Operators of pallet warehouses with stacker cranes want two rows of pallets on each side of the aisle. They need a double-deep telescopic fork unit that the crane carries and hoists. It reaches to either side, fetches a pallet from the near row or, when that place is empty, from the deep row. The operators run the cranes on two shifts and pay for repairs, so wearing parts should be standard and a jammed pallet must not break anything. The fork must hold still when power fails.

It bolts with M16 screws to two machined cross-beams, 150 mm wide and 1,200 mm apart between centres, drilled to our drawing. The platform is open between them. The aisle is fenced, dry and dusty, at 5 to 40 °C.

The maker builds handling equipment. It has fabrication, machining and assembly shops, and regular suppliers of castings, forgings, extrusions, mouldings, gears, springs, heat treatment and coating.

| Need | Target or limit |
|---|---|
| Yearly volume | 120 units |
| Payload | 1,000 kg |
| Pallets (ISO 6780) | 1,200 x 1,000 and 1,200 x 800 mm, entered from the 1,200 side |
| Pallet pockets | 75 to 455 mm each side of centre, 100 mm high |
| Free height under the deck line, empty near place | 220 mm |
| Stroke, near and deep row | 1,300 and 2,520 mm, both sides |
| Loaded speed | 30 m/min |
| Retracted length; width | 1,450; 950 mm at most |
| Load face above beams; depth below | 320; 300 mm at most |
| Mass | 750 kg at most |
| Loaded tip sag, deep row | 45 mm at most |
| Stopping accuracy | ±5 mm |
| Home position reported | within ±10 mm |
| Supply | 400 V three-phase, 3 kW |
| Price to the crane builder | 18,000 euro |

## Design

**How many slides, and which may enter a pallet**

The deep stroke is 1.7 times the permitted length, so I begin with the number of slides. Two slides would each travel 1,260 mm. Even at 1,450 mm long they would overlap by only 190 mm, which leaves about 150 mm between supporting rollers. With half the payload on each of two arms, a rear roller would bear 4,905 N x (2,520 − 700) / 150 / 2 = 30 kN before hoisting shock. Three slides travel 840 mm each. With a 1,300 mm body they can keep 460 mm of overlap, so I take three on a fixed base.

The near row sets a harder condition. A 1,000 mm deep pallet there begins 800 mm from the aisle's centre. If all three slides shared the 1,300 mm stroke, the lowest would move 433 mm and end beyond 1,080 mm, inside the pallet. From its chain to the load face the stack measures 174 mm, and the pocket is 100 mm high. The lower slide must therefore stay at home for the near row. The middle and top slides, 70 mm high together, enter alone and travel 650 mm each.

A latch that parks the lower slide would save a motor, but one missed latch would drive that slide into a pallet. A motor on the lower slide would need a moving power cable in each arm. I choose two fixed drives. The deep drive moves the lower slide by gears and a rack. The near drive turns sprockets under an endless chain in the lower slide, and the chain's upper run drives a rack under the middle slide.

This makes a differential. With the near drive braked, the chain's lower run stands still while the lower slide moves, so the upper run goes twice as far. Two opposed leaf chains add the same step to the top slide, giving 1:2:3. With the deep drive braked the slides move 0:1:2. No cable moves.

The arms stand 450 mm apart and their top slides are 159 mm wide. They occupy 145.5 to 304.5 mm each side of centre, well inside the pockets.

**Rollers and tracks at full reach**

At the deep stroke, one base roller on each side holds the slide's tail down, 280 mm from the centre. The front load falls mostly between the rollers at 586 and 629 mm. The tail roller bears 4,905 x (2,520 − 607) / (607 − 280) / 2 = 14.3 kN, and the slides' own weight adds about 1.6 kN. Hoisting adds a quarter, giving some 20 kN, or 22 kN if the front load centres at 586 mm. A 40 mm full-complement cam follower with an M18 stud allows 25.9 kN. At 342 mm from the centre it would bear 24.5 kN, and in the worse case 27 kN, which is over its limit. I set the outermost rollers 0.05 mm low so that their neighbours share the load.

On about 18 mm of tread, 22 kN presses the track at 0.418 x √(22,000 x 206,000 / (18 x 20)) = 1,480 MPa. Plain structural steel would be crushed. The lower and middle slides are therefore 42CrMo4 with induction-hardened, ground tracks. A special rolled section would serve only 240 x 1.3 = 312 m of lower slide a year, so I mill them from bar. The lower slide is hollowed from below to save mass.

The top slide's rollers carry far less, about 4 kN each. It can be a channel bent from 8 mm S355, with its roller seats milled after bending. The price aim decides the base: laser-cut 20 mm plates welded to feet and end angles, machined only where rollers, bores and soles need it.

**Two gear rows on the same pins**

As a slide runs out, its rack leaves most of the gears behind, so a single pinion can't drive it all the way. Each base has eleven fixed pins, 74.5 mm apart, carrying 30-tooth gears with 20-tooth idlers between them, all of module 3. Every second pin sits 8.55 mm lower. That brings each next gear within about 0.06 mm of the rack's pitch, inside the 0.12 mm backlash of a mesh.

The left row drives the gear rack. The right row carries six sprockets for the chain. At full travel the last sprocket, 373 mm out, still lies under the chain's straight run, which then starts at 350 mm. It drives alone and with one tooth, so the sprocket teeth are hardened to 50 HRC.

If one arm jams, it can receive the whole deep drive: 320 N m x 30/24 / 0.045 m = 8.9 kN. On one tooth over the 20 mm rack that is 8,900 / (20 x 3 x 0.36) = 410 MPa. The gears are hobbed from 16MnCr5 and case-hardened. They run on sealed needle bearings, because the rows are open to dust.

Polyethylene beds support both chain runs and hold them wider apart than the return sprockets would. Each bed is fixed at its middle and has ±2.5 mm of slot at its ends. At the outermost screws, 465 mm from the middle, 20 K moves it about 1.9 mm.

**Two motors for two arms**

Four motors, one for each row, would need electronic matching and cost more. One motor for each function, with a cardan shaft across to the other arm, keeps the arms in step and serves the price. A motor pointing outward would reach 635 mm from the centre, against 475 mm allowed. I hang each under its arm, pointing inward, and bring the torque up by a 12B chain.

Each 1.5 kW gearmotor gives 185 N m at 50 Hz. At the lower slides that is 185 x 23/15 x 30/24 / 0.045 x 0.8 = 6.3 kN. The need is about 1.3 kN to accelerate at 0.4 m/s², plus 2.3 kN of drag at 1 % of some 230 kN of summed roller loads. The remaining 2.7 kN covers the slope of the sagging slides.

The deep drive's speed is 1,420 / 19.3 x 15/23 x 24/30 = 38 rpm at the gears. The lower slide then makes 181 mm/s and the top slide three times that, 32.6 m/min. The near drive runs at 65 Hz and gives 4.5 kN and 30.1 m/min.

Friction limiters slip at 320 N m (deep) and 250 N m (near). The 16 N m motor brake is worth 16 x 19.3 x 23/15 = 473 N m at the shaft, so it holds until a limiter slips. The encoders sit on the far ends of the shafts, after the limiters, so a slip doesn't lose the position.

The main bought parts are the gearmotors, limiters, cardans, chains, cam followers, bearings, encoders and switches.

**Putting it together and keeping it running**

The base is welded and machined first. Each gear station is stacked on spigots, lowered in and pinned at once. The slides are then fed in from one end against a stop, and a second stop closes the way behind each. Shafts follow, then the left arm is pushed up to the cardans on the right one. Motors, encoders, switches and cables come last. All leads stay on the fixed bases and end at one connector box.

Base rollers have their nuts outside. Running the fork out to one side uncovers the rollers on the other, so each can be changed without stripping an arm.

**Check against the brief**

- **Payload:** not met yet. By calculation the base rollers carry it, with about 15 % in hand even if the front load centres at 586 mm. Their rating must be confirmed with the supplier. The lower slide's flange is the weak spot. Beside the rack's seat it hangs on 11.6 mm of steel, which the tail roller bends at about 22,000 x 19 x 6 / (38 x 11.6²) = 490 MPa. Tempered 42CrMo4 bar this thick yields at some 550 MPa, which leaves too little for the notch in the track's corner and for two shifts of strokes. On the other side, the wall between the hollow and the track is only 11 mm thick. The tail roller crosses it shortly before full reach with some 15 kN, which makes 15,000 x 19 x 6 / (38 x 11²) = 370 MPa at every deep stroke. A fatigue calculation must set a thicker section in both places, which the model doesn't have yet, and a load test must follow.
- **Strokes:** met on both sides. The stops stand at 2,550 mm, or at 1,700 mm with the lower slide at home.
- **Speed:** met, at 32.6 and 30.1 m/min against 30.
- **Pallets and pockets:** met, 70 mm high in 100 mm, and 145.5 to 304.5 mm from centre in 75 to 455 mm. The arms don't fit an 800 mm side.
- **Empty near place:** met. The 174 mm stack can drop below the deck line by the pocket's spare 30 mm at most, which makes 204 of 220 mm.
- **Length and width:** met, 1,312 mm over the end plates and 824 mm over the encoders, of 1,450 and 950 mm.
- **Height and depth:** met, 287 and 252 mm, of 320 and 300 mm.
- **Mass:** to be weighed. My first estimate was 560 kg, but the parts' volumes add up to about 650 kg, which still leaves 100 kg in hand.
- **Sag:** estimated at 36 mm, to be tested.
- **Stopping accuracy:** to be tested. I estimate ±3.4 mm of free play at the deep row, and less when the row is always approached outward.
- **Home position:** to be tested. By their geometry the switches report both top slides within about 9.5 mm, which leaves little in hand, and the right lower slide within 6 mm. A switch that senses 10 % beyond its 4 mm would still report a top slide 11 mm off, so each gap must be set by its nuts until the switch goes out within 10 mm. The left lower slide has no switch of its own and needs one, with a twelfth gland in the box.
- **Supply:** met, as each stroke drives only one of the two 1.5 kW motors, and that one draws just under 2 kW at 400 V.
- **Power failure and jams:** to be tested. The spring brakes hold the slides, and the limiters cap the force of a jam.
- **Temperature:** met for the beds' growth, 1.9 of 2.5 mm. The bought parts' ranges must be confirmed.
- **Volume:** 120 a year suits bar, plate and bought parts, with no dedicated moulds or rolls.
- **Mounting:** met. The feet, 100 mm long with 18 mm holes for M16, stand 1,200 mm apart.
- **Wearing parts:** partly met. Base rollers, bearings and chains are standard. The slides' smaller rollers are ordered with short studs, and beds, guide blocks, gears, racks and the endless chains' sprockets are made to drawing, so all these must be offered as spares. Their life on two shifts is still to be calculated.
- **Price:** not costed, which must be done before release. Shared motors, the welded base and the bent top slide serve it.

Two more faults remain open. Tracks, gears and chains are open to dust, so the tracks need wipers, which aren't in the model yet, and wear must be tested in dust. The rubber pad is glued over the screws of the leaf-chain anchors, so it needs holes to reach them.

design.py (build123d, millimetres) builds the pieces and their assembly, and ends with product, the parts list, where each made piece names the folder of its shop programs. Its other words: bodies: what moves as one, the first standing still; joins: how the copies of a body hold; joints: a tree, each at 0 in the pose drawn; stops: copies that meet at the end of a range; couples: gears, screws, belts and cables; followers: pushed along until they touch; springs: their two ends; cables: drawn only; order: each copy with the way it comes from, and how far; show: about six seconds of the product at work; stands: false if it is held, hung or bolted down; mounted: what a wall, door or bench holds; part_of: the larger machine; carries: the load of its use; yearly: how many are made in a year; spec: the ratings, loads, sizes and flows of such a product; drives: what moves each axis; tools: tool points with their payload; tolerances: datums, sizes and fits that matter, by piece. Part 1 of 4:

FILE: design.py
"""Double-deep telescopic pallet fork: two arms of a base and three slides, two gearmotors.

The deep motor turns the left gear row of each base, which drives a rack under the lower slide.
The near motor turns the right row, whose sprockets drive an endless chain in the lower slide; its
upper run drives a rack under the middle slide. Two leaf chains carry that travel on to the top slide.
With the near motor braked the slides travel 1:2:3, with the deep motor braked 0:1:2.
The arms enter a 1200 x 1000 or 1200 x 800 pallet (ISO 6780) from its 1200 side; they stand too wide for an 800 side.
Chains, cardans and slides have no guards: the fork works only inside the crane's fenced aisle.
"""
import math

from build123d import *


# ---- Layout. An arm's sizes count from its middle (x across, y along) and from the underside of its feet (z).
BODY = 1300
END = BODY / 2
ARM_PITCH = 450
STAGE = 281
TRAVEL = 850  # of each stage, from the centre to a stop block; at 861 the middle slide would leave its hold-down rollers
NEAR_STROKE, DEEP_STROKE = 1300, 2520  # of the top slide, to two rows of pallets that are 1200 deep at most
SIDE_PLAY = 0.3  # at each guide block
TRACK_PLAY = 0.2  # of a roller in its groove
TRACK_CORNER = 1.5
# How far from its end each face of a track has opened, and by how much; a loaded roller meets only the gentle first slope
LOWER_FLARE, OUTER_FLARE, INNER_FLARE = [(28, 0), (8, 0.5), (0, 1.5)], [(14, 0), (4, 0.5), (0, 1.5)], [(16, 0), (0, 1)]
LEAD_IN = 0.5
PRESS_FIT, DOWEL_FIT, PILOT_PLAY = 0.03, 0.02, 0.15  # seats are so much under their bearing or dowel; a hardened pilot is under its bore

# ---- Metric screws: pitch, clearance hole, counterbore, socket head, hexagon key, countersunk head
THREAD = {4: 0.7, 5: 0.8, 6: 1, 8: 1.25, 10: 1.5, 12: 1.75}
TAP_DRILL = {4: 3.3, 5: 4.2, 6: 5, 8: 6.8, 10: 8.5, 12: 10.2}
CLEAR = {4: 4.5, 5: 5.5, 6: 6.6, 8: 9, 10: 11}
COUNTERBORE = {4: 8, 5: 10, 6: 11, 10: 18}
HEAD = {4: 7, 5: 8.5, 6: 10, 8: 13, 10: 16}
HEX_KEY = {4: 3, 5: 4, 6: 5, 8: 6, 10: 8}
SMALL_KEY = {4: 2.5, 5: 3, 6: 4, 8: 5}
SUNK_HEAD = 2.24  # ISO 10642, times the thread

# ---- Base: welded over 130 mm gauge blocks and stress-relieved; soles, bands and bores are then machined in the weldment
FOOT_W, FOOT_L, FOOT_T = 300, 100, 18  # 20 mm plate with its sole faced
FOOT_HOLE, FOOT_HOLE_PITCH = 18, 250  # M16 bolts of the platform
FOOT_DOWEL = 16  # ISO 8734 dowels of the platform put the shafts of both bases in line
WALL_IN, WALL_OUT, WALL_BOTTOM, WALL_TOP, WALL_CORNER = 65, 85, 4, 186, 10
BAND_IN, BAND_OUT, BAND_IN_Z, BAND_Z = 70, 84, 119, 138  # the milled band that carries the rollers; inside it clears the slide's flange too
LUG_W, LUG_BOTTOM = 164, -64
ANGLE_LEG, ANGLE_DROP, ANGLE_T, ANGLE_TOP, ANGLE_Y = 80, 75, 8, 106, 642
BASE_ROLLER_D, BASE_ROLLER_W, BASE_STUD, BASE_STUD_L, BASE_ROLLER_Z = 40, 20, 18, 36.5, 161
BASE_ROLLER_Y = (100, 143, 280, 543, 586, 629)
BASE_END_DROP, WEB_END_DROP = 0.05, 0.08  # the end rollers stand lower, so that a loaded slide bears on their neighbours too
BASE_THREAD_L, BASE_WASHER_D, BASE_WASHER_T, BASE_NUT_AF, BASE_NUT_H = 19, 34, 4, 27, 15
BASE_BLOCK = (58, 26, 6)  # length, height, screws
BASE_BLOCK_Y = (200, 398, 492)
BLOCK_HOLE_PITCH, BLOCK_NOSE, BLOCK_RAMP = 30, 8, 4

# ---- End stops: blocks that meet the end of a groove. Each lies in a seat that takes the blow off its screws
BASE_STOP_L, BASE_STOP_T, BASE_STOP_SPAN, BASE_STOP_CHAMFER = 40, 16, (-18, 6), 3.5  # the span is its height about the screw
BASE_STOP_X, BASE_STOP_Y, BASE_STOP_Z, BASE_STOP_HEAD_X = 73, 500, 122, 78.5
STOP_W, STOP_L, STOP_H, STOP_SUNK = 11, 30, 10, 3.5
STOP_SCREW, STOP_SCREW_PITCH, STOP_SEAT = 4, 14, 5.6
STOP_GROOVE, STOP_CORNER, STOP_PLAY, STOP_ROOM = 12, 5.5, 0.1, 1

# ---- Gear rows
MODULE, PRESSURE_ANGLE, BACKLASH = 3, 20, 0.12  # of one mesh between two gears
TOOTH_THINNING = BACKLASH / 2
RACK_BACKLASH = 0.22  # with the rollers in the middle of their tracks; it closes as the lower slide comes to rest on them
RACK_THINNING = RACK_BACKLASH - TOOTH_THINNING
GEAR_TEETH, IDLER_TEETH, INPUT_TEETH = 30, 20, 24
GEAR_R, IDLER_R, INPUT_R = (MODULE * n / 2 for n in (GEAR_TEETH, IDLER_TEETH, INPUT_TEETH))
GEAR_Z = 72
IDLER_DROP = 8.55  # clears the rack, and keeps all six gears in phase with it and all six sprockets with the chain
PIN_PITCH = math.sqrt((GEAR_R + IDLER_R) ** 2 - IDLER_DROP ** 2)
PINS = [((k - 5) * PIN_PITCH, GEAR_Z - IDLER_DROP * (k % 2)) for k in range(11)]
GEAR_X, GEAR_W, GEAR_HUB_D, GEAR_HUB_L = 14, 22, 40, 4
CHAIN_HUB_L = 21  # runs through the sprocket, which has a bearing of its own under it
NEEDLE_D, NEEDLE_L, SPROCKET_NEEDLE_L, NEEDLE_PLAY = 32, 24, 16, 0.04  # HK2524-2RS and HK2516-2RS
NEEDLE_SEAT = NEEDLE_D - PRESS_FIT
NEEDLE_SUNK = GEAR_HUB_L + (GEAR_W - NEEDLE_L) / 2
PIN_D, PIN_FOOT_SEAT, PIN_HEAD_SEAT = 25, 20, 30  # the race is h5; the foot lies in the inner wall, the head in the outer wall
CAP_SEAT, CAP_D, CAP_T = 35, 34.8, 6
CAP_X = WALL_OUT - CAP_T
PIN_DRAW = 0.5  # the foot ends short of its cap, which clamps the pin's shoulder to the inner wall
END_TAP = 18  # M8 in the ends of pins and shafts
SPACER_D, SPACER_BORE, END_PLAY = 34, 25.2, 0.2
THRUST_D, THRUST_L = 40, 5  # hard, greased collars meet the gears' hubs
SPIGOT_D, SPIGOT_L, SPIGOT_EDGE = 31.5, 2.5, 0.3  # in the gears' bores: they keep a station in line until its pin is in
SPACER_NOSE_D, SPACER_NOSE_L = 29.5, 1.5  # meets the pin's head, so that the end play doesn't depend on the welded width
OUTER_SPACER_L = WALL_IN - GEAR_X - GEAR_W - GEAR_HUB_L - END_PLAY
CENTRE_SPACER_L = 2 * (GEAR_X - GEAR_HUB_L - END_PLAY)
THRUST_RING_L = CENTRE_SPACER_L + GEAR_HUB_L - CHAIN_HUB_L

# ---- Roller chains to ISO 606: pitch, roller, inner width, plate height, plate thickness, tooth width
CHAIN_10B = (15.875, 10.16, 9.65, 14.7, 1.7, 9.1)
CHAIN_12B = (19.05, 12.07, 11.68, 16.1, 1.9, 11.1)
SEAT_PLAY, TOOTH_TIP = 0.1, 3.5
SIDE_RELIEF, SIDE_RELIEF_H = 1, 4  # leads a tooth in between the plates
BASE_SPROCKET_TEETH, RETURN_TEETH, LIMITER_TEETH, MOTOR_TEETH = 19, 17, 23, 15
SPROCKET_HUB_D, SPROCKET_SCREW_R, SPROCKET_SCREWS = 70, 27.5, 3
TIMING_PIN, TIMING_PIN_L = 6, 40  # clocks a sprocket to its gear; each gear is meshed with this pin half a turn from the last one's
RETURN_HUB_D, RETURN_NEEDLE_D, RETURN_NEEDLE_L, RETURN_Z = 40, 22, 20, 172.5  # HK1620-2RS
RETURN_PIN_D, RETURN_PIN_L, RETURN_FLAT, RETURN_FLAT_L = 16, 80, 5.5, 11
RETURN_TRAVEL, RETURN_SLOT, RETURN_SLOT_CORNER = (-2, 6), 16.05, 7.5  # two jack screws draw each pin along its slot to tension the chain
LOCK_X, LOCK_TAP = 34.5, 12  # a set screw from below then locks the pin
LOOP_LINKS, DRIVE_LINKS = 166, 36
UPPER_RUN_Z = 241

# ---- Lower slide
LOWER_BOTTOM, LOWER_NECK_X, LOWER_TRACK_X = 121, 45, 68  # both flanges take the whole tread of a roller
LEDGE_X, LEDGE_BOTTOM, LEDGE_TOP = 72, 188, 217
WEB_IN, WEB_OUT, WEB_TOP = 12, 24, 259
BRIDGE_BOTTOM, BRIDGE_TOP, BRIDGE_Y, CHANNEL_CORNER = 160, 201, 520, 11  # joins the two sides inside the chain loop
HOLLOW_X, HOLLOW_Y, HOLLOW_TOP = (-21, 34), 525, 190  # milled out from below, beside the rack
TARGET_L, TARGET_H = 12, 10  # a rib between the hollow and a relief is all that the slide's centre switch sees
RELIEF_X, RELIEF_Z, RELIEF_END, RELIEF_CORNER = 17, 235, 22, 11  # room for the roller nuts
POCKET_Y, POCKET_Z, POCKET_CORNER = 500, 201, 10
LOWER_STOP_X, LOWER_STOP_Z, LOWER_STOP_CORNER = BASE_STOP_X - BASE_STOP_T - STOP_ROOM, BASE_STOP_Z + BASE_STOP_SPAN[1] + STOP_ROOM, 4.5
RACK_X, RACK_W, RACK_TOP, RACK_SEAT_Z = -25, 20, 135, 128
RACK_Z = GEAR_Z + GEAR_R
RACK_PITCH = math.pi * MODULE
RACK_GAPS = 69  # to each side of the middle one; the rack ends in the last
RACK_Y = END
RACK_SCREW_X, RACK_SCREW_Y = -27, [k * RACK_PITCH for k in (13, 38, 64)]
RACK_DOWEL, RACK_DOWEL_L, RACK_DOWEL_DEPTH = 8, 24, 13
BED_W, BED_H, LOW_BED_H, BED_SEAT = 20, 32.4, 62.2, 20
BED_Y, LOW_BED_Y = (480, 538), (500, 522)  # where a bed's flat ends, and where its round nose does
NOSE_LINKS = 82  # the chain bends over a nose as over a wheel of so many teeth, at a radius of 207
RIDGE_W, RIDGE_H = 9, 2  # guides the chain between its inner plates
BED_SCREW_Y, LOW_BED_SCREW_Y = (-440, 0, 440), (-465, -40, 40, 465)
BED_GROWTH = 2.5  # a bed is fixed at its middle; with heat and cold it slides so far each way under its end screws, which are only snug
RACK_TAP, WEB_STOP_TAP, TENSION_TAP = 15, 8, 11
PLATE_W, PLATE_H, PLATE_T, JACK_X = 88, 24, 6, 21
ROLLER_D, ROLLER_W, STUD, ROLLER_Z = 26, 12, 10, 246
WEB_ROLLER_Y = (155, 183, 211, 574, 603, 632)
SMALL_BLOCK = (56, 22, 5)
WEB_BLOCK_Y = (254, 529)
WEB_STOP_X, WEB_STOP_Y = (WEB_IN + WEB_OUT) / 2, -WEB_BLOCK_Y[0]
WEB_HOLE_Y, WEB_HOLE_D, WEB_HOLE_DEPTH, WEB_CHAMFER = -410, 6, 10, 3

# ---- Leaf chain AL322 and its ends; sizes are those of the right-hand chain, the other is turned half round
LEAF_PITCH, LEAF_H, LEAF_PLATE, LEAF_PIN, LEAF_W = 9.525, 7.7, 1.3, 3.6, 6.8
LEAF_PITCHES, LEAF_LINKS = 225, 17  # in all, and at each end that never reaches the pulley
LEAF_X, LEAF_LOW_Z, LEAF_HIGH_Z = 48, 221.5, 271
LEAF_GAP = 2 * LEAF_PLATE
TONGUE_W, TONGUE_L, TONGUE_NOSE, TONGUE_HOLE = 2.4, 12, 4.5, 3.7  # the nose ends 1.2 short of the first inner link
TENSION_W, TENSION_L, TENSION_H, TENSION_Y, TENSION_SEAT = 36, 36, 16.5, -588, 11
TENSION_SCREWS = [(x, y) for x in (-11, 11) for y in (-11, 11)]
ROD_D, ROD_L, ROD_Y, ROD_Z, ROD_HOLE = 8, 100, -645, 209.3, 8.2
ROD_NUT_AF, ROD_NUT_H, THIN_NUT_H = 13, 6.8, 4
TAKE_UP = 10  # the nut is set until the spring's cup meets the block; nut and spring together take up as much as this
CUP_D, CUP_T = 10.6, 2
ANCHOR_W, ANCHOR_L, ANCHOR_TAP = 16, 44, 16  # its nose bears on the pocket's floor, so that the chain's pull doesn't bend the rod
ANCHOR_Y = TENSION_Y + TENSION_L / 2 + TAKE_UP + THIN_NUT_H
ANCHOR_PIN_Y = ANCHOR_Y + ANCHOR_L - TONGUE_NOSE
TENSION_SPRING = {"wire": 2, "outer": 15, "active_coils": 5, "free_length": 33, "fitted_length": 22}
PULLEY_Y, PULLEY_Z, PULLEY_WRAP = 520, (LEAF_LOW_Z + LEAF_HIGH_Z) / 2, (LEAF_HIGH_Z - LEAF_LOW_Z) / 2
PULLEY_D, PULLEY_W, PULLEY_PIN, PULLEY_BUSH = 2 * PULLEY_WRAP - LEAF_H, 8.6, 8, 10
PULLEY_JOURNAL, BUSH_PLAY = PULLEY_PIN - 0.02, 0.04  # an ISO 3547 wrapped bush sits in an H7 bore and runs on an f7 pin
TOP_ANCHOR_W, TOP_ANCHOR_L, TOP_ANCHOR_H, TOP_ANCHOR_PITCH = 9, 40, 10, 22
TOP_PIN_Y = round(2 * PULLEY_Y + math.pi * PULLEY_WRAP - ANCHOR_PIN_Y - LEAF_PITCHES * LEAF_PITCH, 1)
TOP_ANCHOR_Y = TOP_PIN_Y + TONGUE_NOSE - TONGUE_L - TOP_ANCHOR_L / 2

# ---- Middle slide
MID_X, MID_BOTTOM, MID_TOP, MID_CHAMFER = 70, 219, 276, 8  # the chamfer clears the top slide's bends up to R14
LEG_IN, LEG_OUT, MID_LIP_X, MID_CEILING = 39, 57, 25, 261
LOW_GROOVE_W, LOW_GROOVE_Z, HIGH_GROOVE_W, HIGH_GROOVE_Z, GROOVE_CORNER = 9, 226, 12, 266.5, 2
UNDER_STOP_Z, OVER_STOP_Z = 266, 270.5
OIL_HOLE_D, OIL_HOLE_Y = 5, 345
WINDOW_W, WINDOW_L, WINDOW_CORNER = 9, 68, 4.2
CHAIN_RACK_Y = 40.5 * CHAIN_10B[0]
CHAIN_RACK_SCREW_Y = [125 * k for k in range(-5, 6)]
CHAIN_RACK_SEAT_Z, CHAIN_RACK_TAP = 270.5, 10
CHAIN_RACK_SLOT, CHAIN_RACK_SUNK = 9.2, 2  # a slot in the ceiling lines the rack up
CHAIN_RACK_PIN, CHAIN_RACK_PIN_L, CHAIN_RACK_PIN_DEPTH, CHAIN_RACK_PIN_Y = 5, 16, 9, 56  # two spring pins take the drive

# ---- Top slide
TOP_X, TOP_Y, TOP_T, TOP_BEND_R, TOP_BOTTOM, TOP_Z = 79.5, 560, 8, 12, 229, 285.5
TOP_SEAT_X, TOP_SEAT_Z = 72, 261  # the seats of rollers and guide blocks are milled after bending
LIP_L, LIP_ROOT_X, LIP_TIP_X = 25, 58.5, 46
TOP_ROLLER_Y = (55, 175, 205, 235, 510, 540)
SEAM_PIN, SEAM_PIN_L, SEAM_PIN_R = 3, 6, 5.5  # in the seam of each roller's thread; the stud's half is drilled once it is tight
TOP_BLOCK_Y = (280, 465)
TOP_STOP_X, TOP_STOP_Y = 16, -555  # fitted from below, where the slide overhangs
PAD_W, PAD_T = 119, 1.5
CAM_T, CAM_H, CAM_Y, CAM_DWELL = 6, 12, 45, 4

# ---- Centre switch
SHEET_T = 2
PLUNGER_X, PLUNGER_D, PLUNGER_BOTTOM, PLUNGER_L = 97, 10, 123, 100
PLUNGER_ROLLER_D, PLUNGER_ROLLER_W, PLUNGER_ROLLER_X, PLUNGER_ROLLER_Z = 16, 11, 86, 215
PLUNGER_FLAT, PLUNGER_FLAT_L, FLAG_TAP = 3, 16, 8
ROLLER_SPACER_BORE, ROLLER_SPACER_L = 6.2, PLUNGER_X - PLUNGER_FLAT - PLUNGER_ROLLER_X
PLUNGER_STROKE = PLUNGER_ROLLER_Z + PLUNGER_ROLLER_D / 2 - (TOP_BOTTOM - CAM_H)
GUIDE_W, GUIDE_H, GUIDE_LEG, GUIDE_Z, GUIDE_HOLE, GUIDE_SCREW_PITCH = 24, 46, 23, 163, 10.3, 20
CLIP_GROOVE, CLIP_T = 8, 1  # DIN 6799
CLIP_Z = GUIDE_Z + GUIDE_H / 2 - SHEET_T - CLIP_T
PLUNGER_SPRING = {"wire": 1, "outer": 13, "active_coils": 9, "free_length": 52, "fitted_length": GUIDE_H - 2 * SHEET_T - CLIP_T}
FLAG_IN, FLAG_OUT, FLAG_W = -11, 20, 30  # its inner edge runs along the wall and keeps the roller straight
SENSOR_X, SENSOR_L, SENSOR_HOLE, SWITCH_GAP = 109, 65, 12.5, 2  # the gap, half the switches' range, is set by their nuts
FLAG_GAP = 3
SENSOR_TOP = PLUNGER_BOTTOM - SHEET_T - PLUNGER_STROKE - FLAG_GAP
BRACKET_W, BRACKET_DROP, BRACKET_REACH, BRACKET_TOP, BRACKET_SCREW_Y, BRACKET_SCREW_Z = 28, 28, 37, 102, 7, 88
BRACKET_SLOT_L = 12
RAIL_X, RAIL_Y, RAIL_W, RAIL_L, RAIL_T, RAIL_SLOT = 22, -610, 30, 155, 4, (55, 125)
SLIDE_SWITCH_Y = -HOLLOW_Y - TARGET_L / 2  # under the middle of its rib: the lower slide reads as centred within 6 mm

# ---- Limit switches, through the box wall, looking at the lower slide's flange. The first one that the slide uncovers checks
# the deep encoder at 455 mm; the second stops both drives at 845 mm
LIMIT_TRAVEL, LIMIT_Z, LIMIT_L, LIMIT_THREAD, LIMIT_SPOT = 845, 135, 40, 12, 26
LIMIT_Y = LIMIT_TRAVEL - END

# ---- Drives. Sizes are those of the near drive, about the right arm; the deep drive is the same turned half round.
SHAFT_Y = 320
SHAFT_Z = PINS[9][1] - math.sqrt((IDLER_R + INPUT_R) ** 2 - (SHAFT_Y - PINS[9][0]) ** 2)
BEARING_BORE, BEARING_D, BEARING_W, BEARING_HOLE = 30, 55, 13, 49  # 6006
BEARING_DEPTH = BEARING_W + 0.3  # the gap under each cover takes up the welded base's width
SHOULDER_X = WALL_OUT - BEARING_DEPTH
INPUT_BORE, INPUT_HUB_D, INPUT_HUB_L = 35, 56, 28
SLIP_FIT, BEARING_FIT, BEARING_SEAT = 0.03, 0.01, BEARING_D - 0.02  # k5 and N7
COVER_D, COVER_T, COVER_BORE, COVER_SCREW_R = 90, 6, 48, 38
COVER_SCREWS = [(COVER_SCREW_R * math.cos(math.radians(a)), COVER_SCREW_R * math.sin(math.radians(a))) for a in (45, 135, 225, 315)]
HUB_D, HUB_L, HUB_X = 80, 56, 93
HUB_SLIT, HUB_SLIT_L, HUB_CLAMP_Y, HUB_CLAMP_Z, HUB_CLAMP_SEAT = 2, 45, 26, 18, 12
FLANGE_T, FLANGE_SCREW_R, FLANGE_TAP = 8, 32, 14
FLANGE_PILOT, FLANGE_PILOT_L, FLANGE_RECESS = 47, 1.5, 2  # centres the cardan's flange in its H7 recess (ISO 7646)
YOKE_L = ARM_PITCH / 2 - HUB_X - HUB_L
SHAFT_IN, SHAFT_OUT = -(HUB_X + HUB_L - 2), 151
GEAR_KEY, END_KEY = (10, 8, 45, 5), (8, 7, 50, 4)  # DIN 6885: width, height, length, depth in the shaft
KEYWAY_DEPTH = 3.3
GEAR_KEY_X, HUB_KEY_X, LIMITER_KEY_X = 39, -119, 123
LIMITER_X, DRIVE_END_X, DRIVE_CHAIN_X = 97, 152, 118
COLLAR_D, COLLAR_BORE, COLLAR_L = 38, 30.5, LIMITER_X - SHOULDER_X - BEARING_W
WASHER_D, WASHER_T = 42, 4
STUB_D, STUB_X = 10, 103
BELL_D, BELL_BORE, BELL_L, BELL_FLOOR = 66, 58, 51, 6
BELL_LIP, BELL_NOTCH = 4, 9  # a lip shuts the bearing in, as a cover does; its notches let the encoder's screws through
BELL_WINDOW = (26, 30, 7)  # across, along, corner
BELL_WINDOW_Z = 24
BELL_HOLE_D, BELL_HOLE_Z, BELL_HOLE_ANGLE = 6, 13, -50  # vent
ENCODER_D, ENCODER_L, ENCODER_PILOT, ENCODER_SCREW_R = 65, 51, 36, 24  # clamping flange of a size 58 encoder
COUPLING_X, COUPLING_D, COUPLING_L, COUPLING_SCREW_Z = 92, 25, 28, (4.5, 23.5)
MOTOR_HEIGHT, MOTOR_FOOT_X, MOTOR_FOOT_Y, MOTOR_SHAFT_D = 90, 28, 66, 25
BAR_W, BAR_TOP, BAR_SCREW_Z, BAR_SEAT, BAR_TAP, LUG_SEAT_X = 25, -30, -42, 13, 18, 75  # carry the gearbox
SHIM_L, SHIM_T = 90, 2  # thicker or thinner shims under the bars set the drive chain
BOX_Z, BOX_SCREW_Y, GLAND_X, GLAND_Z = 110, 112, 25, -50
GLANDS = [(y, GLAND_X, 20) for y in range(-84, 85, 28)] + [(y, 9, 12) for y in (-70, 70, -42, 42)]  # along the wall, off it, diameter
TERMINAL_BARREL, TERMINAL_T = (-20, 0, 3), 1  # ring terminals of the earth leads
SADDLE_H, SADDLE_CABLE_Y, SADDLE_TAP, SADDLE_Z = 10, 12, 12, -20
SADDLE_X, LUG_Y = (WALL_IN + WALL_OUT) / 2, SHAFT_Y - LUG_W / 2


def pitch_radius(chain, teeth):
    return chain[0] / 2 / math.sin(math.pi / teeth)


def both(values):
    """The places on both sides of the middle."""
    return sorted([-v for v in values] + list(values))


def block_holes(centres):
    return [y + d for y in both(centres) for d in both([BLOCK_HOLE_PITCH / 2])]


def roller_row(places, z, drop):
    return [(y, z - drop * (abs(y) == max(places))) for y in both(places)]


def polar(radius, angle):
    return radius * math.cos(math.radians(angle)), radius * math.sin(math.radians(angle))


def chain_course(chain, wheels):
    """A chain's way anticlockwise round wheels (x, y, teeth): for each arc and run, its pitches and its point at a share of them."""
    radii = [pitch_radius(chain, w[2]) for w in wheels]
    centres = [Vector(w[:2]) for w in wheels]
    after = [*range(1, len(wheels)), 0]
    spans = [centres[j] - centres[i] for i, j in enumerate(after)]
    leaves = [math.degrees(math.atan2(s.Y, s.X) - math.acos((radii[i] - radii[after[i]]) / s.length)) for i, s in enumerate(spans)]
    course = []
    for i, j in enumerate(after):
        wrap = (leaves[i] - leaves[i - 1]) % 360
        start, end = (centres[k] + Vector(polar(radii[k], leaves[i])) for k in (i, j))
        course.append((wrap / 360 * wheels[i][2], lambda t, i=i, wrap=wrap: centres[i] + Vector(polar(radii[i], leaves[i - 1] + t * wrap))))
        course.append(((end - start).length / chain[0], lambda t, a=start, b=end: a + (b - a) * t))
    return course


def taut(chain, links, wheels_at, size, runs):
    """The size at which a chain of so many links lies taut; that size counts `runs` times in its length."""
    for _ in range(6):
        size += (links - sum(n for n, _ in chain_course(chain, wheels_at(size)))) * chain[0] / runs
    return size


def chain_pins(chain, links, wheels, first=0.0):
    course, pins = chain_course(chain, wheels), []
    for k in range(links):
        along = k + first
        for pitches, point in course:
            if along <= pitches:
                pins.append(point(along / pitches))
                break
            along -= pitches
    return pins


BASE_SPROCKET_R, NOSE_R = (pitch_radius(CHAIN_10B, n) for n in (BASE_SPROCKET_TEETH, NOSE_LINKS))


def loop_wheels(return_y):
    """The beds hold both runs off the return sprockets, so that these clear the rack and the base's sprockets."""
    high, low = UPPER_RUN_Z - NOSE_R, GEAR_Z + BASE_SPROCKET_R + NOSE_R
    end = [(LOW_BED_Y[0], low, NOSE_LINKS), (return_y, RETURN_Z, RETURN_TEETH), (BED_Y[0], high, NOSE_LINKS)]
    return [(-y, z, teeth) for y, z, teeth in end[::-1]] + end


def drive_wheels(drop):
    return [(0, 0, LIMITER_TEETH), (0, -drop, MOTOR_TEETH)]


RETURN_Y = taut(CHAIN_10B, LOOP_LINKS, loop_wheels, END, 4)
MOTOR_DROP = taut(CHAIN_12B, DRIVE_LINKS, drive_wheels, 2 * MOTOR_HEIGHT, 2)
MOTOR_Z = SHAFT_Z - MOTOR_DROP
BAR_H = BAR_TOP - MOTOR_Z - MOTOR_HEIGHT - SHIM_T
LOOP_PINS = chain_pins(CHAIN_10B, LOOP_LINKS, loop_wheels(RETURN_Y), (-BED_Y[0] - STAGE) / CHAIN_10B[0] % 1)


# ---- How the wheels stand, in degrees from +y toward +z: a tooth of a gear, a gap of a sprocket
def meshed(at, angle, teeth, other_at, other_teeth):
    toward = math.degrees(math.atan2(other_at[1] - at[1], other_at[0] - at[0]))
    return toward + 180 + ((toward - angle) * teeth + 180) / other_teeth


def nearest(angle, step, wanted):
    return angle + step * round((wanted - angle) / step)


def toward_pin(pins, centre, near):
    pin = min(pins, key=lambda p: (p - Vector(near)).length) - Vector(centre)
    return math.degrees(math.atan2(pin.Y, pin.X))


LOW_ROLLER_Y = min(LOOP_PINS, key=lambda p: (p - Vector(0, GEAR_Z)).length).X + STAGE
GEAR_ANGLES = [90 - math.degrees((STAGE - y) / GEAR_R) for y, _ in PINS[::2]]
CHAIN_GEAR_ANGLES = [90 - (LOW_ROLLER_Y - y) / CHAIN_10B[0] * 360 / BASE_SPROCKET_TEETH for y, _ in PINS[::2]]
IDLER_ANGLES = [[meshed(gear, a, GEAR_TEETH, idler, IDLER_TEETH) for gear, a, idler in zip(PINS[::2], row, PINS[1::2])] for row in (GEAR_ANGLES, CHAIN_GEAR_ANGLES)]
DEEP_ANGLE = nearest(meshed(PINS[1], IDLER_ANGLES[0][0], IDLER_TEETH, (-SHAFT_Y, SHAFT_Z), INPUT_TEETH), 360 / INPUT_TEETH, 85)
NEAR_ANGLE = nearest(meshed(PINS[9], IDLER_ANGLES[1][4], IDLER_TEETH, (SHAFT_Y, SHAFT_Z), INPUT_TEETH), 360 / INPUT_TEETH, 170)
SHAFT_ANGLES = (180 - DEEP_ANGLE, NEAR_ANGLE)  # each as seen in its own drive
DRIVE_PINS = chain_pins(CHAIN_12B, DRIVE_LINKS, drive_wheels(MOTOR_DROP))
LIMITER_ANGLE = toward_pin(DRIVE_PINS, (0, 0), (0, MOTOR_DROP))
MOTOR_ANGLE = toward_pin(DRIVE_PINS, (0, -MOTOR_DROP), (0, -2 * MOTOR_DROP))


# ======== Features that many pieces share; each works on the part that is being built
X, Y, Z = Vector(1, 0, 0), Vector(0, 1, 0), Vector(0, 0, 1)
CUT = Mode.SUBTRACT
FOOTED = (Align.CENTER, Align.CENTER, Align.MIN)


def slab(x, y, z, mode=Mode.ADD):
    with Locations(tuple(sum(span) / 2 for span in (x, y, z))):
        Box(*(abs(b - a) for a, b in (x, y, z)), mode=mode)


def rounds(points, way, d, length, mode=Mode.ADD):
    with Locations(*[Plane(p, z_dir=way) for p in points]):
        Cylinder(d / 2, length, align=FOOTED, mode=mode)


def holes(points, way, d, depth):
    rounds(points, way, d, depth, CUT)


def tapped(points, way, d, depth):
    """Blind threads, drilled three pitches deeper."""
    holes(points, way, TAP_DRILL[d], depth + 3 * THREAD[d])
    holes(points, way, d, depth)


def counterbored(points, way, d, seat, depth):
    holes(points, way, CLEAR[d], depth)
    holes(points, way, COUNTERBORE[d], seat)


def countersunk(points, way, d, depth):
    holes(points, way, CLEAR[d], depth)
    with Locations(*[Plane(p, z_dir=way) for p in points]):
        Cone(SUNK_HEAD * d / 2, d / 2, (SUNK_HEAD - 1) * d / 2, align=FOOTED, mode=CUT)


def outline(points, plane=Plane.XY, corner=0):
    with BuildSketch(plane, mode=Mode.PRIVATE) as sketch:
        Polygon(*points, align=None)
        if corner:
            fillet(sketch.vertices(), corner)
    return sketch.sketch


def prism(points, plane, start, end, mode=Mode.ADD, corner=0):
    extrude(outline(points, plane.offset(start), corner), amount=end - start, dir=plane.z_dir, mode=mode)


def oblong(u, v):
    return [(u[0], v[0]), (u[1], v[0]), (u[1], v[1]), (u[0], v[1])]


def turned(outside, inside=None):
    """Revolves an outer and an inner profile (radius, z), both rising, about z."""
    inside = inside or [(0, outside[0][1]), (0, outside[-1][1])]
    revolve(outline(outside + inside[::-1], Plane.XZ), axis=Axis.Z)


def barrel(d, start, end, edge=LEAD_IN):
    return [(d / 2 - edge, start), (d / 2, start + edge), (d / 2, end - edge), (d / 2 - edge, end)]


def bore(d, start, end, edge=LEAD_IN):
    return [(d / 2 + edge, start), (d / 2, start + edge), (d / 2, end - edge), (d / 2 + edge, end)]


def gear_teeth(teeth, start, end):
    """Cuts involute gaps; a tooth points along +x."""
    r, pressure = MODULE * teeth / 2, math.radians(PRESSURE_ANGLE)
    base, root, tip = r * math.cos(pressure), r - 1.25 * MODULE, r + MODULE + 0.1

    def flank(radius, side):
        roll = math.acos(min(base / radius, 1))
        half_tooth = (RACK_PITCH / 2 - TOOTH_THINNING) / (2 * r) + math.tan(pressure) - pressure - math.tan(roll) + roll
        return polar(radius, side * (180 / teeth - math.degrees(half_tooth)))

    with BuildSketch(mode=Mode.PRIVATE) as gap:
        with BuildLine():
            for side in (-1, 1):
                for low, high in ((base, r), (r, tip)):
                    ThreePointArc(flank(low, side), flank((low + high) / 2, side), flank(high, side))
            Polyline(flank(base, -1), flank(root, -1), flank(root, 1), flank(base, 1))
            Polyline(flank(tip, -1), (tip + 1, 0), flank(tip, 1))
        make_face()
    with BuildSketch(Plane.XY.offset(start), mode=Mode.PRIVATE) as gaps:
        with PolarLocations(0, teeth, 180 / teeth):
            add(gap.sketch)
    extrude(gaps.sketch, amount=end - start, dir=Z, mode=CUT)


def roller_gap(chain, teeth=math.inf):
    """Half the gap round a roller at the origin, open toward +x: the seat's radius, where it ends, and the top of the straight flank."""
    seat, lean = chain[1] / 2 + SEAT_PLAY, 18 + 180 / teeth
    end = Vector(polar(seat, 90 + lean))
    top = end + Vector(polar((TOOTH_TIP + 0.5 - end.X) / math.cos(math.radians(lean)), lean))
    return seat, (end.X, end.Y), (top.X, top.Y)


def gap_sketch(chain, teeth=math.inf):
    seat, (ex, ey), (tx, ty) = roller_gap(chain, teeth)
    with BuildSketch(mode=Mode.PRIVATE) as gap:
        with BuildLine():
            ThreePointArc((ex, ey), (-seat, 0), (ex, -ey))
            Polyline((ex, -ey), (tx, -ty), (tx, ty), (ex, ey))
        make_face()
    return gap.sketch


def sprocket_teeth(chain, teeth):
    """Cuts the gaps about z = 0; one points along +x."""
    gap = gap_sketch(chain, teeth)
    with BuildSketch(mode=Mode.PRIVATE) as gaps:
        with PolarLocations(pitch_radius(chain, teeth), teeth):
            add(gap)
    extrude(gaps.sketch, amount=chain[5] / 2, both=True, mode=CUT)


def sprocket_rim(chain, teeth):
    tip, half = round(pitch_radius(chain, teeth) + TOOTH_TIP, 1), chain[5] / 2
    return [(tip - SIDE_RELIEF_H, -half), (tip, SIDE_RELIEF - half), (tip, half - SIDE_RELIEF), (tip - SIDE_RELIEF_H, half)]


def keyway(d, key, start, end):
    slab((0, d / 2 + KEYWAY_DEPTH), both([key[0] / 2]), (start, end), CUT)


def key_seat(d, key, at):
    with BuildSketch(Plane((d / 2 - key[3], 0, at), x_dir=Z, z_dir=X), mode=Mode.PRIVATE) as seat:
        SlotOverall(key[2], key[0])
    extrude(seat.sketch, amount=key[1], mode=CUT)


def track(z, roller, flare, x):
    """Cuts a roller groove between two x, flared at both ends, with round corners."""
    face = mirrored([(END - back, (roller + TRACK_PLAY) / 2 + rise) for back, rise in flare[::-1]])
    with BuildPart(mode=Mode.PRIVATE) as groove:
        prism([(s * y, z + s * half) for s in (-1, 1) for y, half in face], Plane.YZ, *sorted(x))
        fillet([e for e in groove.edges() if abs(e.tangent_at().Y) > 0.5], TRACK_CORNER)
    add(groove.part, mode=CUT)


def mirrored(half):
    return half + [(-u, v) for u, v in half[::-1]]


# ======== Base
WALL_OUTLINE = mirrored([(LUG_Y, WALL_BOTTOM), (LUG_Y, LUG_BOTTOM), (LUG_Y + LUG_W, LUG_BOTTOM), (LUG_Y + LUG_W, WALL_BOTTOM),
                         (END - FOOT_L, WALL_BOTTOM), (END - FOOT_L, FOOT_T), (END, FOOT_T), (END, WALL_TOP)])
GUIDE_SCREWS = [(0, GUIDE_Z + d) for d in both([GUIDE_SCREW_PITCH / 2])]
BRACKET_SCREWS = [(y, BRACKET_SCREW_Z) for y in both([BRACKET_SCREW_Y])]
WALL_COVER_SCREWS = [(y + u, SHAFT_Z + v) for y in both([SHAFT_Y]) for u, v in COVER_SCREWS]
BOX_SCREWS = [(y, BOX_Z) for y in both([BOX_SCREW_Y])]
LIMIT_SWITCHES = [(y, LIMIT_Z) for y in both([LIMIT_Y])]
BASE_STUDS = roller_row(BASE_ROLLER_Y, BASE_ROLLER_Z, BASE_END_DROP)
BASE_STOP_POCKET = oblong([BASE_STOP_Y + d for d in both([(BASE_STOP_L + STOP_PLAY) / 2])], [BASE_STOP_Z + z + d for z, d in zip(BASE_STOP_SPAN, both([STOP_CORNER]))])
SADDLE_SCREWS = [((SADDLE_X, 0, WALL_BOTTOM), Z), ((SADDLE_X, LUG_Y, SADDLE_Z), Y), ((SADDLE_X, -LUG_Y, SADDLE_Z), -Y)]


def lug_screws(motor_end):
    return [(motor_end * SHAFT_Y + d, BAR_SCREW_Z) for d in both([MOTOR_FOOT_Y])]


def wall(motor_end, pin_seat, box=False):
    """The right-hand wall of a base; the left-hand one is turned half round."""
    def outside(points):
        return [(WALL_OUT, y, z) for y, z in points]

    through = WALL_OUT - WALL_IN
    with BuildPart() as part:
        prism(WALL_OUTLINE, Plane.YZ, WALL_IN, WALL_OUT)
        fillet(part.edges().filter_by(Axis.X).group_by(Axis.Z)[-1], WALL_CORNER)
        for skim, z in (((WALL_IN, BAND_IN), BAND_IN_Z), ((BAND_OUT, WALL_OUT), BAND_Z)):
            slab(skim, (-END, END), (z, WALL_TOP), CUT)
        holes(outside(BASE_STUDS), -X, BASE_STUD, through)
        holes(outside((y, BASE_ROLLER_Z) for y in block_holes(BASE_BLOCK_Y)), -X, BASE_BLOCK[2], through)
        prism(BASE_STOP_POCKET, Plane.YZ, WALL_IN, BASE_STOP_X, CUT, STOP_CORNER)
        counterbored(outside([(BASE_STOP_Y, BASE_STOP_Z)]), -X, 6, WALL_OUT - BASE_STOP_HEAD_X, through)
        holes(outside(PINS), -X, pin_seat, through)
        holes(outside(PINS), -X, CAP_SEAT, CAP_T)
        shafts = outside((y, SHAFT_Z) for y in both([SHAFT_Y]))
        holes(shafts, -X, BEARING_HOLE, through)
        holes(shafts, -X, BEARING_SEAT, BEARING_DEPTH)
        holes(outside(WALL_COVER_SCREWS + (BOX_SCREWS if box else [])), -X, 5, through)
        holes(outside(GUIDE_SCREWS + BRACKET_SCREWS), -X, 4, through)
        counterbored(outside(lug_screws(motor_end)), -X, 10, WALL_OUT - LUG_SEAT_X, through)
        for at, way in SADDLE_SCREWS:
            tapped([at], way, 5, SADDLE_TAP)
        if box:
            holes(outside(LIMIT_SWITCHES), -X, LIMIT_THREAD, through)
            holes(outside(LIMIT_SWITCHES), -X, LIMIT_SPOT, WALL_OUT - BAND_OUT)
    return part.part


def make_outer_wall():
    return wall(1, PIN_HEAD_SEAT)


def make_inner_wall():
    return wall(-1, PIN_FOOT_SEAT)


def make_box_wall():
    return wall(-1, PIN_FOOT_SEAT, box=True)


def make_foot():
    with BuildPart() as part:
        prism(oblong(both([FOOT_W / 2]), both([FOOT_L / 2])), Plane.XY, 0, FOOT_T, corner=2)
        holes([(x, 0, 0) for x in both([FOOT_HOLE_PITCH / 2])], Z, FOOT_HOLE, FOOT_T)
        holes([(0, 0, 0)], Z, FOOT_DOWEL, FOOT_T)
    return part.part


def make_end_angle():
    with BuildPart() as part:
        slab(both([WALL_IN]), (0, ANGLE_LEG), (0, ANGLE_T))
        slab(both([WALL_IN]), (0, ANGLE_T), (0, ANGLE_DROP))
    return part.part


BASE_BLOCK_T = BAND_IN - LOWER_NECK_X - SIDE_PLAY
SMALL_BLOCK_T = LEG_IN - WEB_OUT - SIDE_PLAY
BASE_BLOCK_SEAT, SMALL_BLOCK_SEAT = 12, 5


def block_profile(length, height, nose, ramp):
    return mirrored([(length / 2, 0), (length / 2, height - ramp), (length / 2 - nose, height)])


def guide_block(size, thick, seat):
    length, height, screw = size
    with BuildPart() as part:
        prism(block_profile(length, thick, BLOCK_NOSE, BLOCK_RAMP), Plane.XZ, -height / 2, height / 2)
        counterbored([(x, 0, thick) for x in both([BLOCK_HOLE_PITCH / 2])], -Z, screw, thick - seat, thick)
    return part.part


def make_base_guide_block():
    return guide_block(BASE_BLOCK, BASE_BLOCK_T, BASE_BLOCK_SEAT)


def make_slide_guide_block():
    return guide_block(SMALL_BLOCK, SMALL_BLOCK_T, SMALL_BLOCK_SEAT)


BASE_STOP_PROFILE = block_profile(BASE_STOP_L, BASE_STOP_T, BASE_STOP_CHAMFER, BASE_STOP_CHAMFER)


def make_base_stop():
    """Its back on z = 0, its top toward -y."""
    with BuildPart() as part:
        prism(BASE_STOP_PROFILE, Plane.XZ, *BASE_STOP_SPAN)
        holes([(0, 0, 0)], Z, 6, BASE_STOP_T)
    return part.part


STOP_SCREW_Y = both([STOP_SCREW_PITCH / 2])


def make_stop_block():
    """Its round nose, toward +y, meets the groove's end; its square back bears on its seat."""
    nose = (STOP_L - STOP_W) / 2
    with BuildPart() as part:
        slab(both([STOP_W / 2]), (-STOP_L / 2, nose), (0, STOP_H))
        rounds([(0, nose, 0)], Z, STOP_W, STOP_H)
        counterbored([(0, y, STOP_H) for y in STOP_SCREW_Y], -Z, STOP_SCREW, STOP_H - STOP_SEAT, STOP_H)
    return part.part


PIN_STEPS = [(PIN_FOOT_SEAT - SLIP_FIT, PIN_DRAW - CAP_X, -WALL_IN), (PIN_D, -WALL_IN, WALL_IN), (PIN_HEAD_SEAT - SLIP_FIT, WALL_IN, CAP_X)]


def pin_profile(stock=0):
    """Foot, race and head, each with a lead-in toward the foot; z = 0 is the middle of the arm."""
    profile = []
    for d, start, end in PIN_STEPS:
        profile += barrel(d + 2 * stock, start, end, LEAD_IN + stock)[:2] + [(d / 2 + stock, end)]
    return profile[:-1] + barrel(d + 2 * stock, start, end, LEAD_IN + stock)[2:]


def make_gear_pin():
    with BuildPart() as part:
        turned(pin_profile())
        tapped([(0, 0, PIN_DRAW - CAP_X)], Z, 8, END_TAP)
        tapped([(0, 0, CAP_X)], -Z, 8, END_TAP)
    return part.part


def make_pin_cap():
    with BuildPart() as part:
        turned(barrel(CAP_D, 0, CAP_T))
        countersunk([(0, 0, CAP_T)], -Z, 8, CAP_T)
    return part.part


def sleeve(outer, inner, length, edge=LEAD_IN):
    with BuildPart() as part:
        turned(barrel(outer, 0, length, edge), bore(inner, 0, length, edge))
    return part.part


def spigot(z, way):
    """From a thrust face at z outward."""
    return [(SPIGOT_D / 2, z), (SPIGOT_D / 2, z + way * (SPIGOT_L - SPIGOT_EDGE)), (SPIGOT_D / 2 - SPIGOT_EDGE, z + way * SPIGOT_L)]


def between_gears(length):
    return spigot(0, -1)[::-1] + barrel(THRUST_D, 0, length, SPIGOT_EDGE) + spigot(length, 1)


def spacer_bore(outside):
    return bore(SPACER_BORE, outside[0][1], outside[-1][1], SPIGOT_EDGE)


OUTER_SPACER = (barrel(SPACER_NOSE_D, 0, SPACER_NOSE_L, SPIGOT_EDGE)[:2] + [(SPACER_NOSE_D / 2, SPACER_NOSE_L)] + barrel(SPACER_D, SPACER_NOSE_L, OUTER_SPACER_L)[:2]
                + [(SPACER_D / 2, OUTER_SPACER_L - THRUST_L)] + barrel(THRUST_D, OUTER_SPACER_L - THRUST_L, OUTER_SPACER_L, SPIGOT_EDGE) + spigot(OUTER_SPACER_L, 1))
CENTRE_SPACER, THRUST_RING = between_gears(CENTRE_SPACER_L), between_gears(THRUST_RING_L)


def spacer(outside):
    with BuildPart() as part:
        turned(outside, spacer_bore(outside))
    return part.part


def make_outer_spacer():
    return spacer(OUTER_SPACER)


def make_centre_spacer():
    return spacer(CENTRE_SPACER)


def make_thrust_ring():
    return spacer(THRUST_RING)


GEAR_BACK = GEAR_W + GEAR_HUB_L


def gear_blank(teeth, hub_length):
    hub = barrel(GEAR_HUB_D - PILOT_PLAY, -hub_length, GEAR_BACK)
    return hub[:2] + [(hub[1][0], 0)] + barrel(MODULE * (teeth + 2), 0, GEAR_W, 1) + [(hub[1][0], GEAR_W)] + hub[2:]


SPROCKET_HOLES = [polar(SPROCKET_SCREW_R, 360 * k / SPROCKET_SCREWS) for k in range(SPROCKET_SCREWS)]
TIMING_HOLE = (-SPROCKET_SCREW_R, 0)


def row_gear(teeth, hub_length, sprocket=False):
    with BuildPart() as part:
        turned(gear_blank(teeth, hub_length), bore(NEEDLE_SEAT, -hub_length, GEAR_BACK))
        gear_teeth(teeth, 0, GEAR_W)
        if sprocket:
            holes([(x, y, 0) for x, y in SPROCKET_HOLES], Z, CLEAR[6], GEAR_W)
            holes([(*TIMING_HOLE, 0)], Z, TIMING_PIN, GEAR_W)
    return part.part


def make_rack_gear():
    return row_gear(GEAR_TEETH, GEAR_HUB_L)


def make_chain_gear():
    return row_gear(GEAR_TEETH, CHAIN_HUB_L, sprocket=True)


def make_idler_gear():
    return row_gear(IDLER_TEETH, GEAR_HUB_L)


BASE_SPROCKET_BLANK = sprocket_rim(CHAIN_10B, BASE_SPROCKET_TEETH) + [(SPROCKET_HUB_D / 2, CHAIN_10B[5] / 2)] + barrel(SPROCKET_HUB_D, 0, GEAR_X)[2:]


def make_base_sprocket():
    with BuildPart() as part:
        turned(BASE_SPROCKET_BLANK, bore(GEAR_HUB_D, -CHAIN_10B[5] / 2, GEAR_X))
        sprocket_teeth(CHAIN_10B, BASE_SPROCKET_TEETH)
        holes([(x, y, GEAR_X) for x, y in SPROCKET_HOLES], -Z, 6, 2 * GEAR_X)
        holes([(*TIMING_HOLE, GEAR_X)], -Z, TIMING_PIN, 2 * GEAR_X)
    return part.part


# ======== Lower slide
LOWER_SECTION = mirrored([(LOWER_TRACK_X, LOWER_BOTTOM), (LOWER_TRACK_X, LEDGE_BOTTOM), (LEDGE_X, LEDGE_BOTTOM), (LEDGE_X, LEDGE_TOP), (WEB_OUT, LEDGE_TOP), (WEB_OUT, WEB_TOP)])
WEB_STUDS = roller_row(WEB_ROLLER_Y, ROLLER_Z, WEB_END_DROP)
RELIEFS = [sorted((s * a, s * b)) for s in (-1, 1)
           for a, b in ((WEB_ROLLER_Y[0] - RELIEF_END, WEB_ROLLER_Y[2] + RELIEF_END), (WEB_ROLLER_Y[3] - RELIEF_END, END + RELIEF_END))]
RETURN_SLOTS = [oblong([s * (RETURN_Y + way + end) for way, end in zip(RETURN_TRAVEL, both([RETURN_SLOT / 2]))], [RETURN_Z + d for d in both([RETURN_SLOT / 2])])
                for s in (-1, 1)]
LOCK_Y, LOCK_Z = RETURN_Y + sum(RETURN_TRAVEL) / 2, RETURN_Z - RETURN_PIN_D / 2 - LOCK_TAP
OVERRUN = END + 30  # where grooves that are open at the end run out
TARGET_RELIEF = oblong((0, HOLLOW_X[1]), (-OVERRUN, -HOLLOW_Y - TARGET_L))


def stop_rebate(side):
    """The way of a base stop, under the edge of the flange."""
    return oblong((side * LOWER_STOP_X, side * (LOWER_TRACK_X + LOWER_STOP_CORNER + STOP_ROOM)), (side * (BASE_STOP_Y - BASE_STOP_L / 2 - TRAVEL), side * OVERRUN))


def stop_seat(side, x, y):
    """The seat of a stop block at x, y, wide enough for the block's square back."""
    return oblong([side * x + d for d in both([STOP_GROOVE / 2 + STOP_CORNER])], (side * (y - STOP_L / 2), side * (y + STOP_L / 2 + STOP_ROOM)))

def make_lower_slide():
    with BuildPart() as part:
        prism(LOWER_SECTION, Plane.XZ, -END, END)
        chamfer(part.edges().filter_by(Axis.X).group_by(Axis.Z)[-1], WEB_CHAMFER)
        slab(both([WEB_IN]), (-END, END), (BRIDGE_TOP, WEB_TOP), CUT)
        slab(both([WEB_IN]), (-END, END), (LOWER_BOTTOM, BRIDGE_BOTTOM), CUT)
        slab((RACK_X - RACK_W / 2, 0), (-END, END), (LOWER_BOTTOM, RACK_TOP), CUT)
        prism(oblong(HOLLOW_X, both([HOLLOW_Y])), Plane.XY, LOWER_BOTTOM, HOLLOW_TOP, CUT, CHANNEL_CORNER)
        prism(TARGET_RELIEF, Plane.XY, LOWER_BOTTOM, LOWER_BOTTOM + TARGET_H, CUT, CHANNEL_CORNER)
        for span in RELIEFS:
            prism(oblong(both([RELIEF_X]), span), Plane.XY, RELIEF_Z, WEB_TOP, CUT, RELIEF_CORNER)
        for s in (-1, 1):
            track(BASE_ROLLER_Z, BASE_ROLLER_D, LOWER_FLARE, (s * LOWER_NECK_X, s * LEDGE_X))
            prism(oblong(both([WEB_IN]), (s * BRIDGE_Y, s * OVERRUN)), Plane.XY, BRIDGE_BOTTOM, BRIDGE_TOP, CUT, CHANNEL_CORNER)
            prism(oblong((s * WEB_OUT, s * WALL_OUT), (-s * OVERRUN, -s * POCKET_Y)), Plane.XY, POCKET_Z, LEDGE_TOP, CUT, POCKET_CORNER)
            prism(stop_rebate(s), Plane.XY, LOWER_BOTTOM, LOWER_STOP_Z, CUT, LOWER_STOP_CORNER)
            prism(stop_seat(s, WEB_STOP_X, WEB_STOP_Y), Plane.XY, WEB_TOP - STOP_SUNK, WEB_TOP, CUT, STOP_CORNER)
            tapped([(s * (LEAF_X + x), s * (TENSION_Y + y), POCKET_Z) for x, y in TENSION_SCREWS], -Z, 5, TENSION_TAP)
            tapped([(s * WEB_STOP_X, s * WEB_STOP_Y + y, WEB_TOP - STOP_SUNK) for y in STOP_SCREW_Y], -Z, STOP_SCREW, WEB_STOP_TAP)
            holes([(s * WEB_STOP_X, s * WEB_HOLE_Y, WEB_TOP)], -Z, WEB_HOLE_D, WEB_HOLE_DEPTH)
            holes([(x, s * END, RETURN_Z) for x in both([JACK_X])], Y * -s, CLEAR[8], END - RETURN_Y)
        holes([(-WEB_OUT, y, z) for y, z in WEB_STUDS], X, STUD, 2 * WEB_OUT)
        holes([(-WEB_OUT, y, ROLLER_Z) for y in block_holes(WEB_BLOCK_Y)], X, SMALL_BLOCK[2], 2 * WEB_OUT)
        for slot in RETURN_SLOTS:
            prism(slot, Plane.YZ, -LEDGE_X, LEDGE_X, CUT, RETURN_SLOT_CORNER)
        holes([(LOCK_X, y, LOCK_Z) for y in both([LOCK_Y])], Z, 6, RETURN_Z - LOCK_Z)
        holes([(LOCK_X, y, LOWER_BOTTOM) for y in both([LOCK_Y])], Z, CLEAR[8], LOCK_Z - LOWER_BOTTOM)
        holes([(0, y, HOLLOW_TOP) for y in BED_SCREW_Y + LOW_BED_SCREW_Y], Z, 6, BRIDGE_TOP - HOLLOW_TOP)
        tapped([(RACK_SCREW_X, y, RACK_TOP) for y in both(RACK_SCREW_Y)], Z, 6, RACK_TAP)
        holes([(RACK_SCREW_X, 0, RACK_TOP)], Z, RACK_DOWEL - DOWEL_FIT, RACK_DOWEL_DEPTH)
    return part.part


def make_gear_rack():
    slope, bottom = math.tan(math.radians(PRESSURE_ANGLE)), RACK_Z - MODULE
    half = RACK_PITCH / 4 + RACK_THINNING / 2
    gap = mirrored([(-half - MODULE * slope, bottom), (1.25 * MODULE * slope - half, RACK_Z + 1.25 * MODULE)])
    teeth = [(k * RACK_PITCH + y, z) for k in range(-RACK_GAPS, RACK_GAPS + 1) for y, z in gap][2:-2]
    with BuildPart() as part:
        prism(teeth + mirrored([(RACK_Y, gap[1][1]), (RACK_Y, RACK_TOP)]), Plane.YZ, -RACK_W / 2, RACK_W / 2)
        counterbored([(RACK_SCREW_X - RACK_X, y, bottom) for y in both(RACK_SCREW_Y)], Z, 6, RACK_SEAT_Z - bottom, RACK_TOP - bottom)
        holes([(RACK_SCREW_X - RACK_X, 0, bottom)], Z, RACK_DOWEL, RACK_TOP - bottom)
    return part.part


BED_R = NOSE_R - CHAIN_10B[3] / 2


def nose_end(height, span, rise=0):
    """The height at which a bed's nose ends, or that of a ridge which rises so far above it."""
    return height - BED_R + math.sqrt((BED_R + rise) ** 2 - (span[1] - span[0]) ** 2)


def chain_bed(height, span, screws):
    """The chain's plates slide on its shoulders, at 8 MPa on the noses."""
    flat, end = span
    with BuildPart() as part:
        for width, rise in ((BED_W, 0), (RIDGE_W, RIDGE_H)):
            tip = nose_end(height, span, rise)
            with BuildSketch(Plane.YZ):
                with BuildLine():
                    Polyline((-end, tip), (-end, 0), (end, 0), (end, tip))
                    Line((-flat, height + rise), (flat, height + rise))
                    for s in (-1, 1):
                        TangentArc((s * flat, height + rise), (s * end, tip), tangent=(s, 0))
                make_face()
            extrude(amount=width / 2, both=True)
        counterbored([(0, y, height + RIDGE_H) for y in screws[1:-1]], -Z, 6, height + RIDGE_H - BED_SEAT, height + RIDGE_H)
        for width, floor in ((CLEAR[6], 0), (COUNTERBORE[6], BED_SEAT)):
            with BuildSketch(Plane.XY.offset(floor)):
                with Locations((0, screws[0]), (0, screws[-1])):
                    SlotCenterToCenter(2 * BED_GROWTH, width, rotation=90)
            extrude(amount=height + RIDGE_H, mode=CUT)
    return part.part


def make_upper_chain_bed():
    return chain_bed(BED_H, BED_Y, BED_SCREW_Y)


def make_lower_chain_bed():
    return chain_bed(LOW_BED_H, LOW_BED_Y, LOW_BED_SCREW_Y)


RETURN_HALF = WEB_IN - END_PLAY
RETURN_HUB = barrel(RETURN_HUB_D, -RETURN_HALF, RETURN_HALF)
RETURN_BLANK = (RETURN_HUB[:2] + [(RETURN_HUB_D / 2, -CHAIN_10B[5] / 2)] + sprocket_rim(CHAIN_10B, RETURN_TEETH)
                + [(RETURN_HUB_D / 2, CHAIN_10B[5] / 2)] + RETURN_HUB[2:])


def make_return_sprocket():
    with BuildPart() as part:
        turned(RETURN_BLANK, bore(RETURN_NEEDLE_D - PRESS_FIT, -RETURN_HALF, RETURN_HALF))
        sprocket_teeth(CHAIN_10B, RETURN_TEETH)
    return part.part


def make_return_pin():
    half = RETURN_PIN_L / 2
    with BuildPart() as part:
        turned(barrel(RETURN_PIN_D, -half, half))
        slab((RETURN_FLAT, RETURN_PIN_D), both([RETURN_PIN_D]), (half - RETURN_FLAT_L, half), CUT)
        holes([(0, -RETURN_PIN_D, z) for z in both([JACK_X])], Y, 8, 2 * RETURN_PIN_D)
    return part.part


def make_end_plate():
    with BuildPart() as part:
        prism(oblong(both([PLATE_W / 2]), both([PLATE_H / 2])), Plane.XY, 0, PLATE_T, corner=1)
        countersunk([(x, 0, PLATE_T) for x in both([JACK_X])], -Z, 8, PLATE_T)
    return part.part


def make_tension_block():
    with BuildPart() as part:
        Box(TENSION_W, TENSION_L, TENSION_H, align=FOOTED)
        counterbored([(x, y, TENSION_H) for x, y in TENSION_SCREWS], -Z, 5, TENSION_H - TENSION_SEAT, TENSION_H)
        holes([(0, -TENSION_L / 2, ROD_Z - POCKET_Z)], Y, ROD_HOLE, TENSION_L)
    return part.part


ANCHOR_PIN_Z = LEAF_LOW_Z - ROD_Z
ANCHOR_TOP = ANCHOR_PIN_Z + 3.5  # the pulley passes over it as the middle slide is fed on


def make_chain_anchor():
    with BuildPart() as part:
        slab(both([ANCHOR_W / 2]), (0, ANCHOR_L), both([ANCHOR_W / 2]))
        slab(both([TONGUE_W / 2]), (ANCHOR_L - TONGUE_L, ANCHOR_L), (0, ANCHOR_TOP))
        holes([(-TONGUE_W, ANCHOR_L - TONGUE_NOSE, ANCHOR_PIN_Z)], X, TONGUE_HOLE, 2 * TONGUE_W)
        tapped([(0, 0, 0)], Y, ROD_D, ANCHOR_TAP)
    return part.part


def coil(spring):
    with BuildPart() as part:
        rounds([(0, 0, 0)], Z, spring["outer"], spring["fitted_length"])
        holes([(0, 0, 0)], Z, spring["outer"] - 2 * spring["wire"], spring["fitted_length"])
    return part.part


def make_tension_spring():
    return coil(TENSION_SPRING)


CUP_OUTSIDE = barrel(CUP_D, -TENSION_SPRING["fitted_length"], 0, 0.3)[:2] + [(CUP_D / 2, 0)] + barrel(TENSION_SPRING["outer"], 0, CUP_T, 0.3)
CUP_INSIDE = bore(ROD_HOLE, -TENSION_SPRING["fitted_length"], CUP_T, 0.2)


def make_spring_cup():
    with BuildPart() as part:
        turned(CUP_OUTSIDE, CUP_INSIDE)
    return part.part


# ======== Middle slide
MID_SECTION = mirrored([(MID_X, MID_BOTTOM), (MID_X, MID_TOP - MID_CHAMFER), (MID_X - MID_CHAMFER, MID_TOP)])
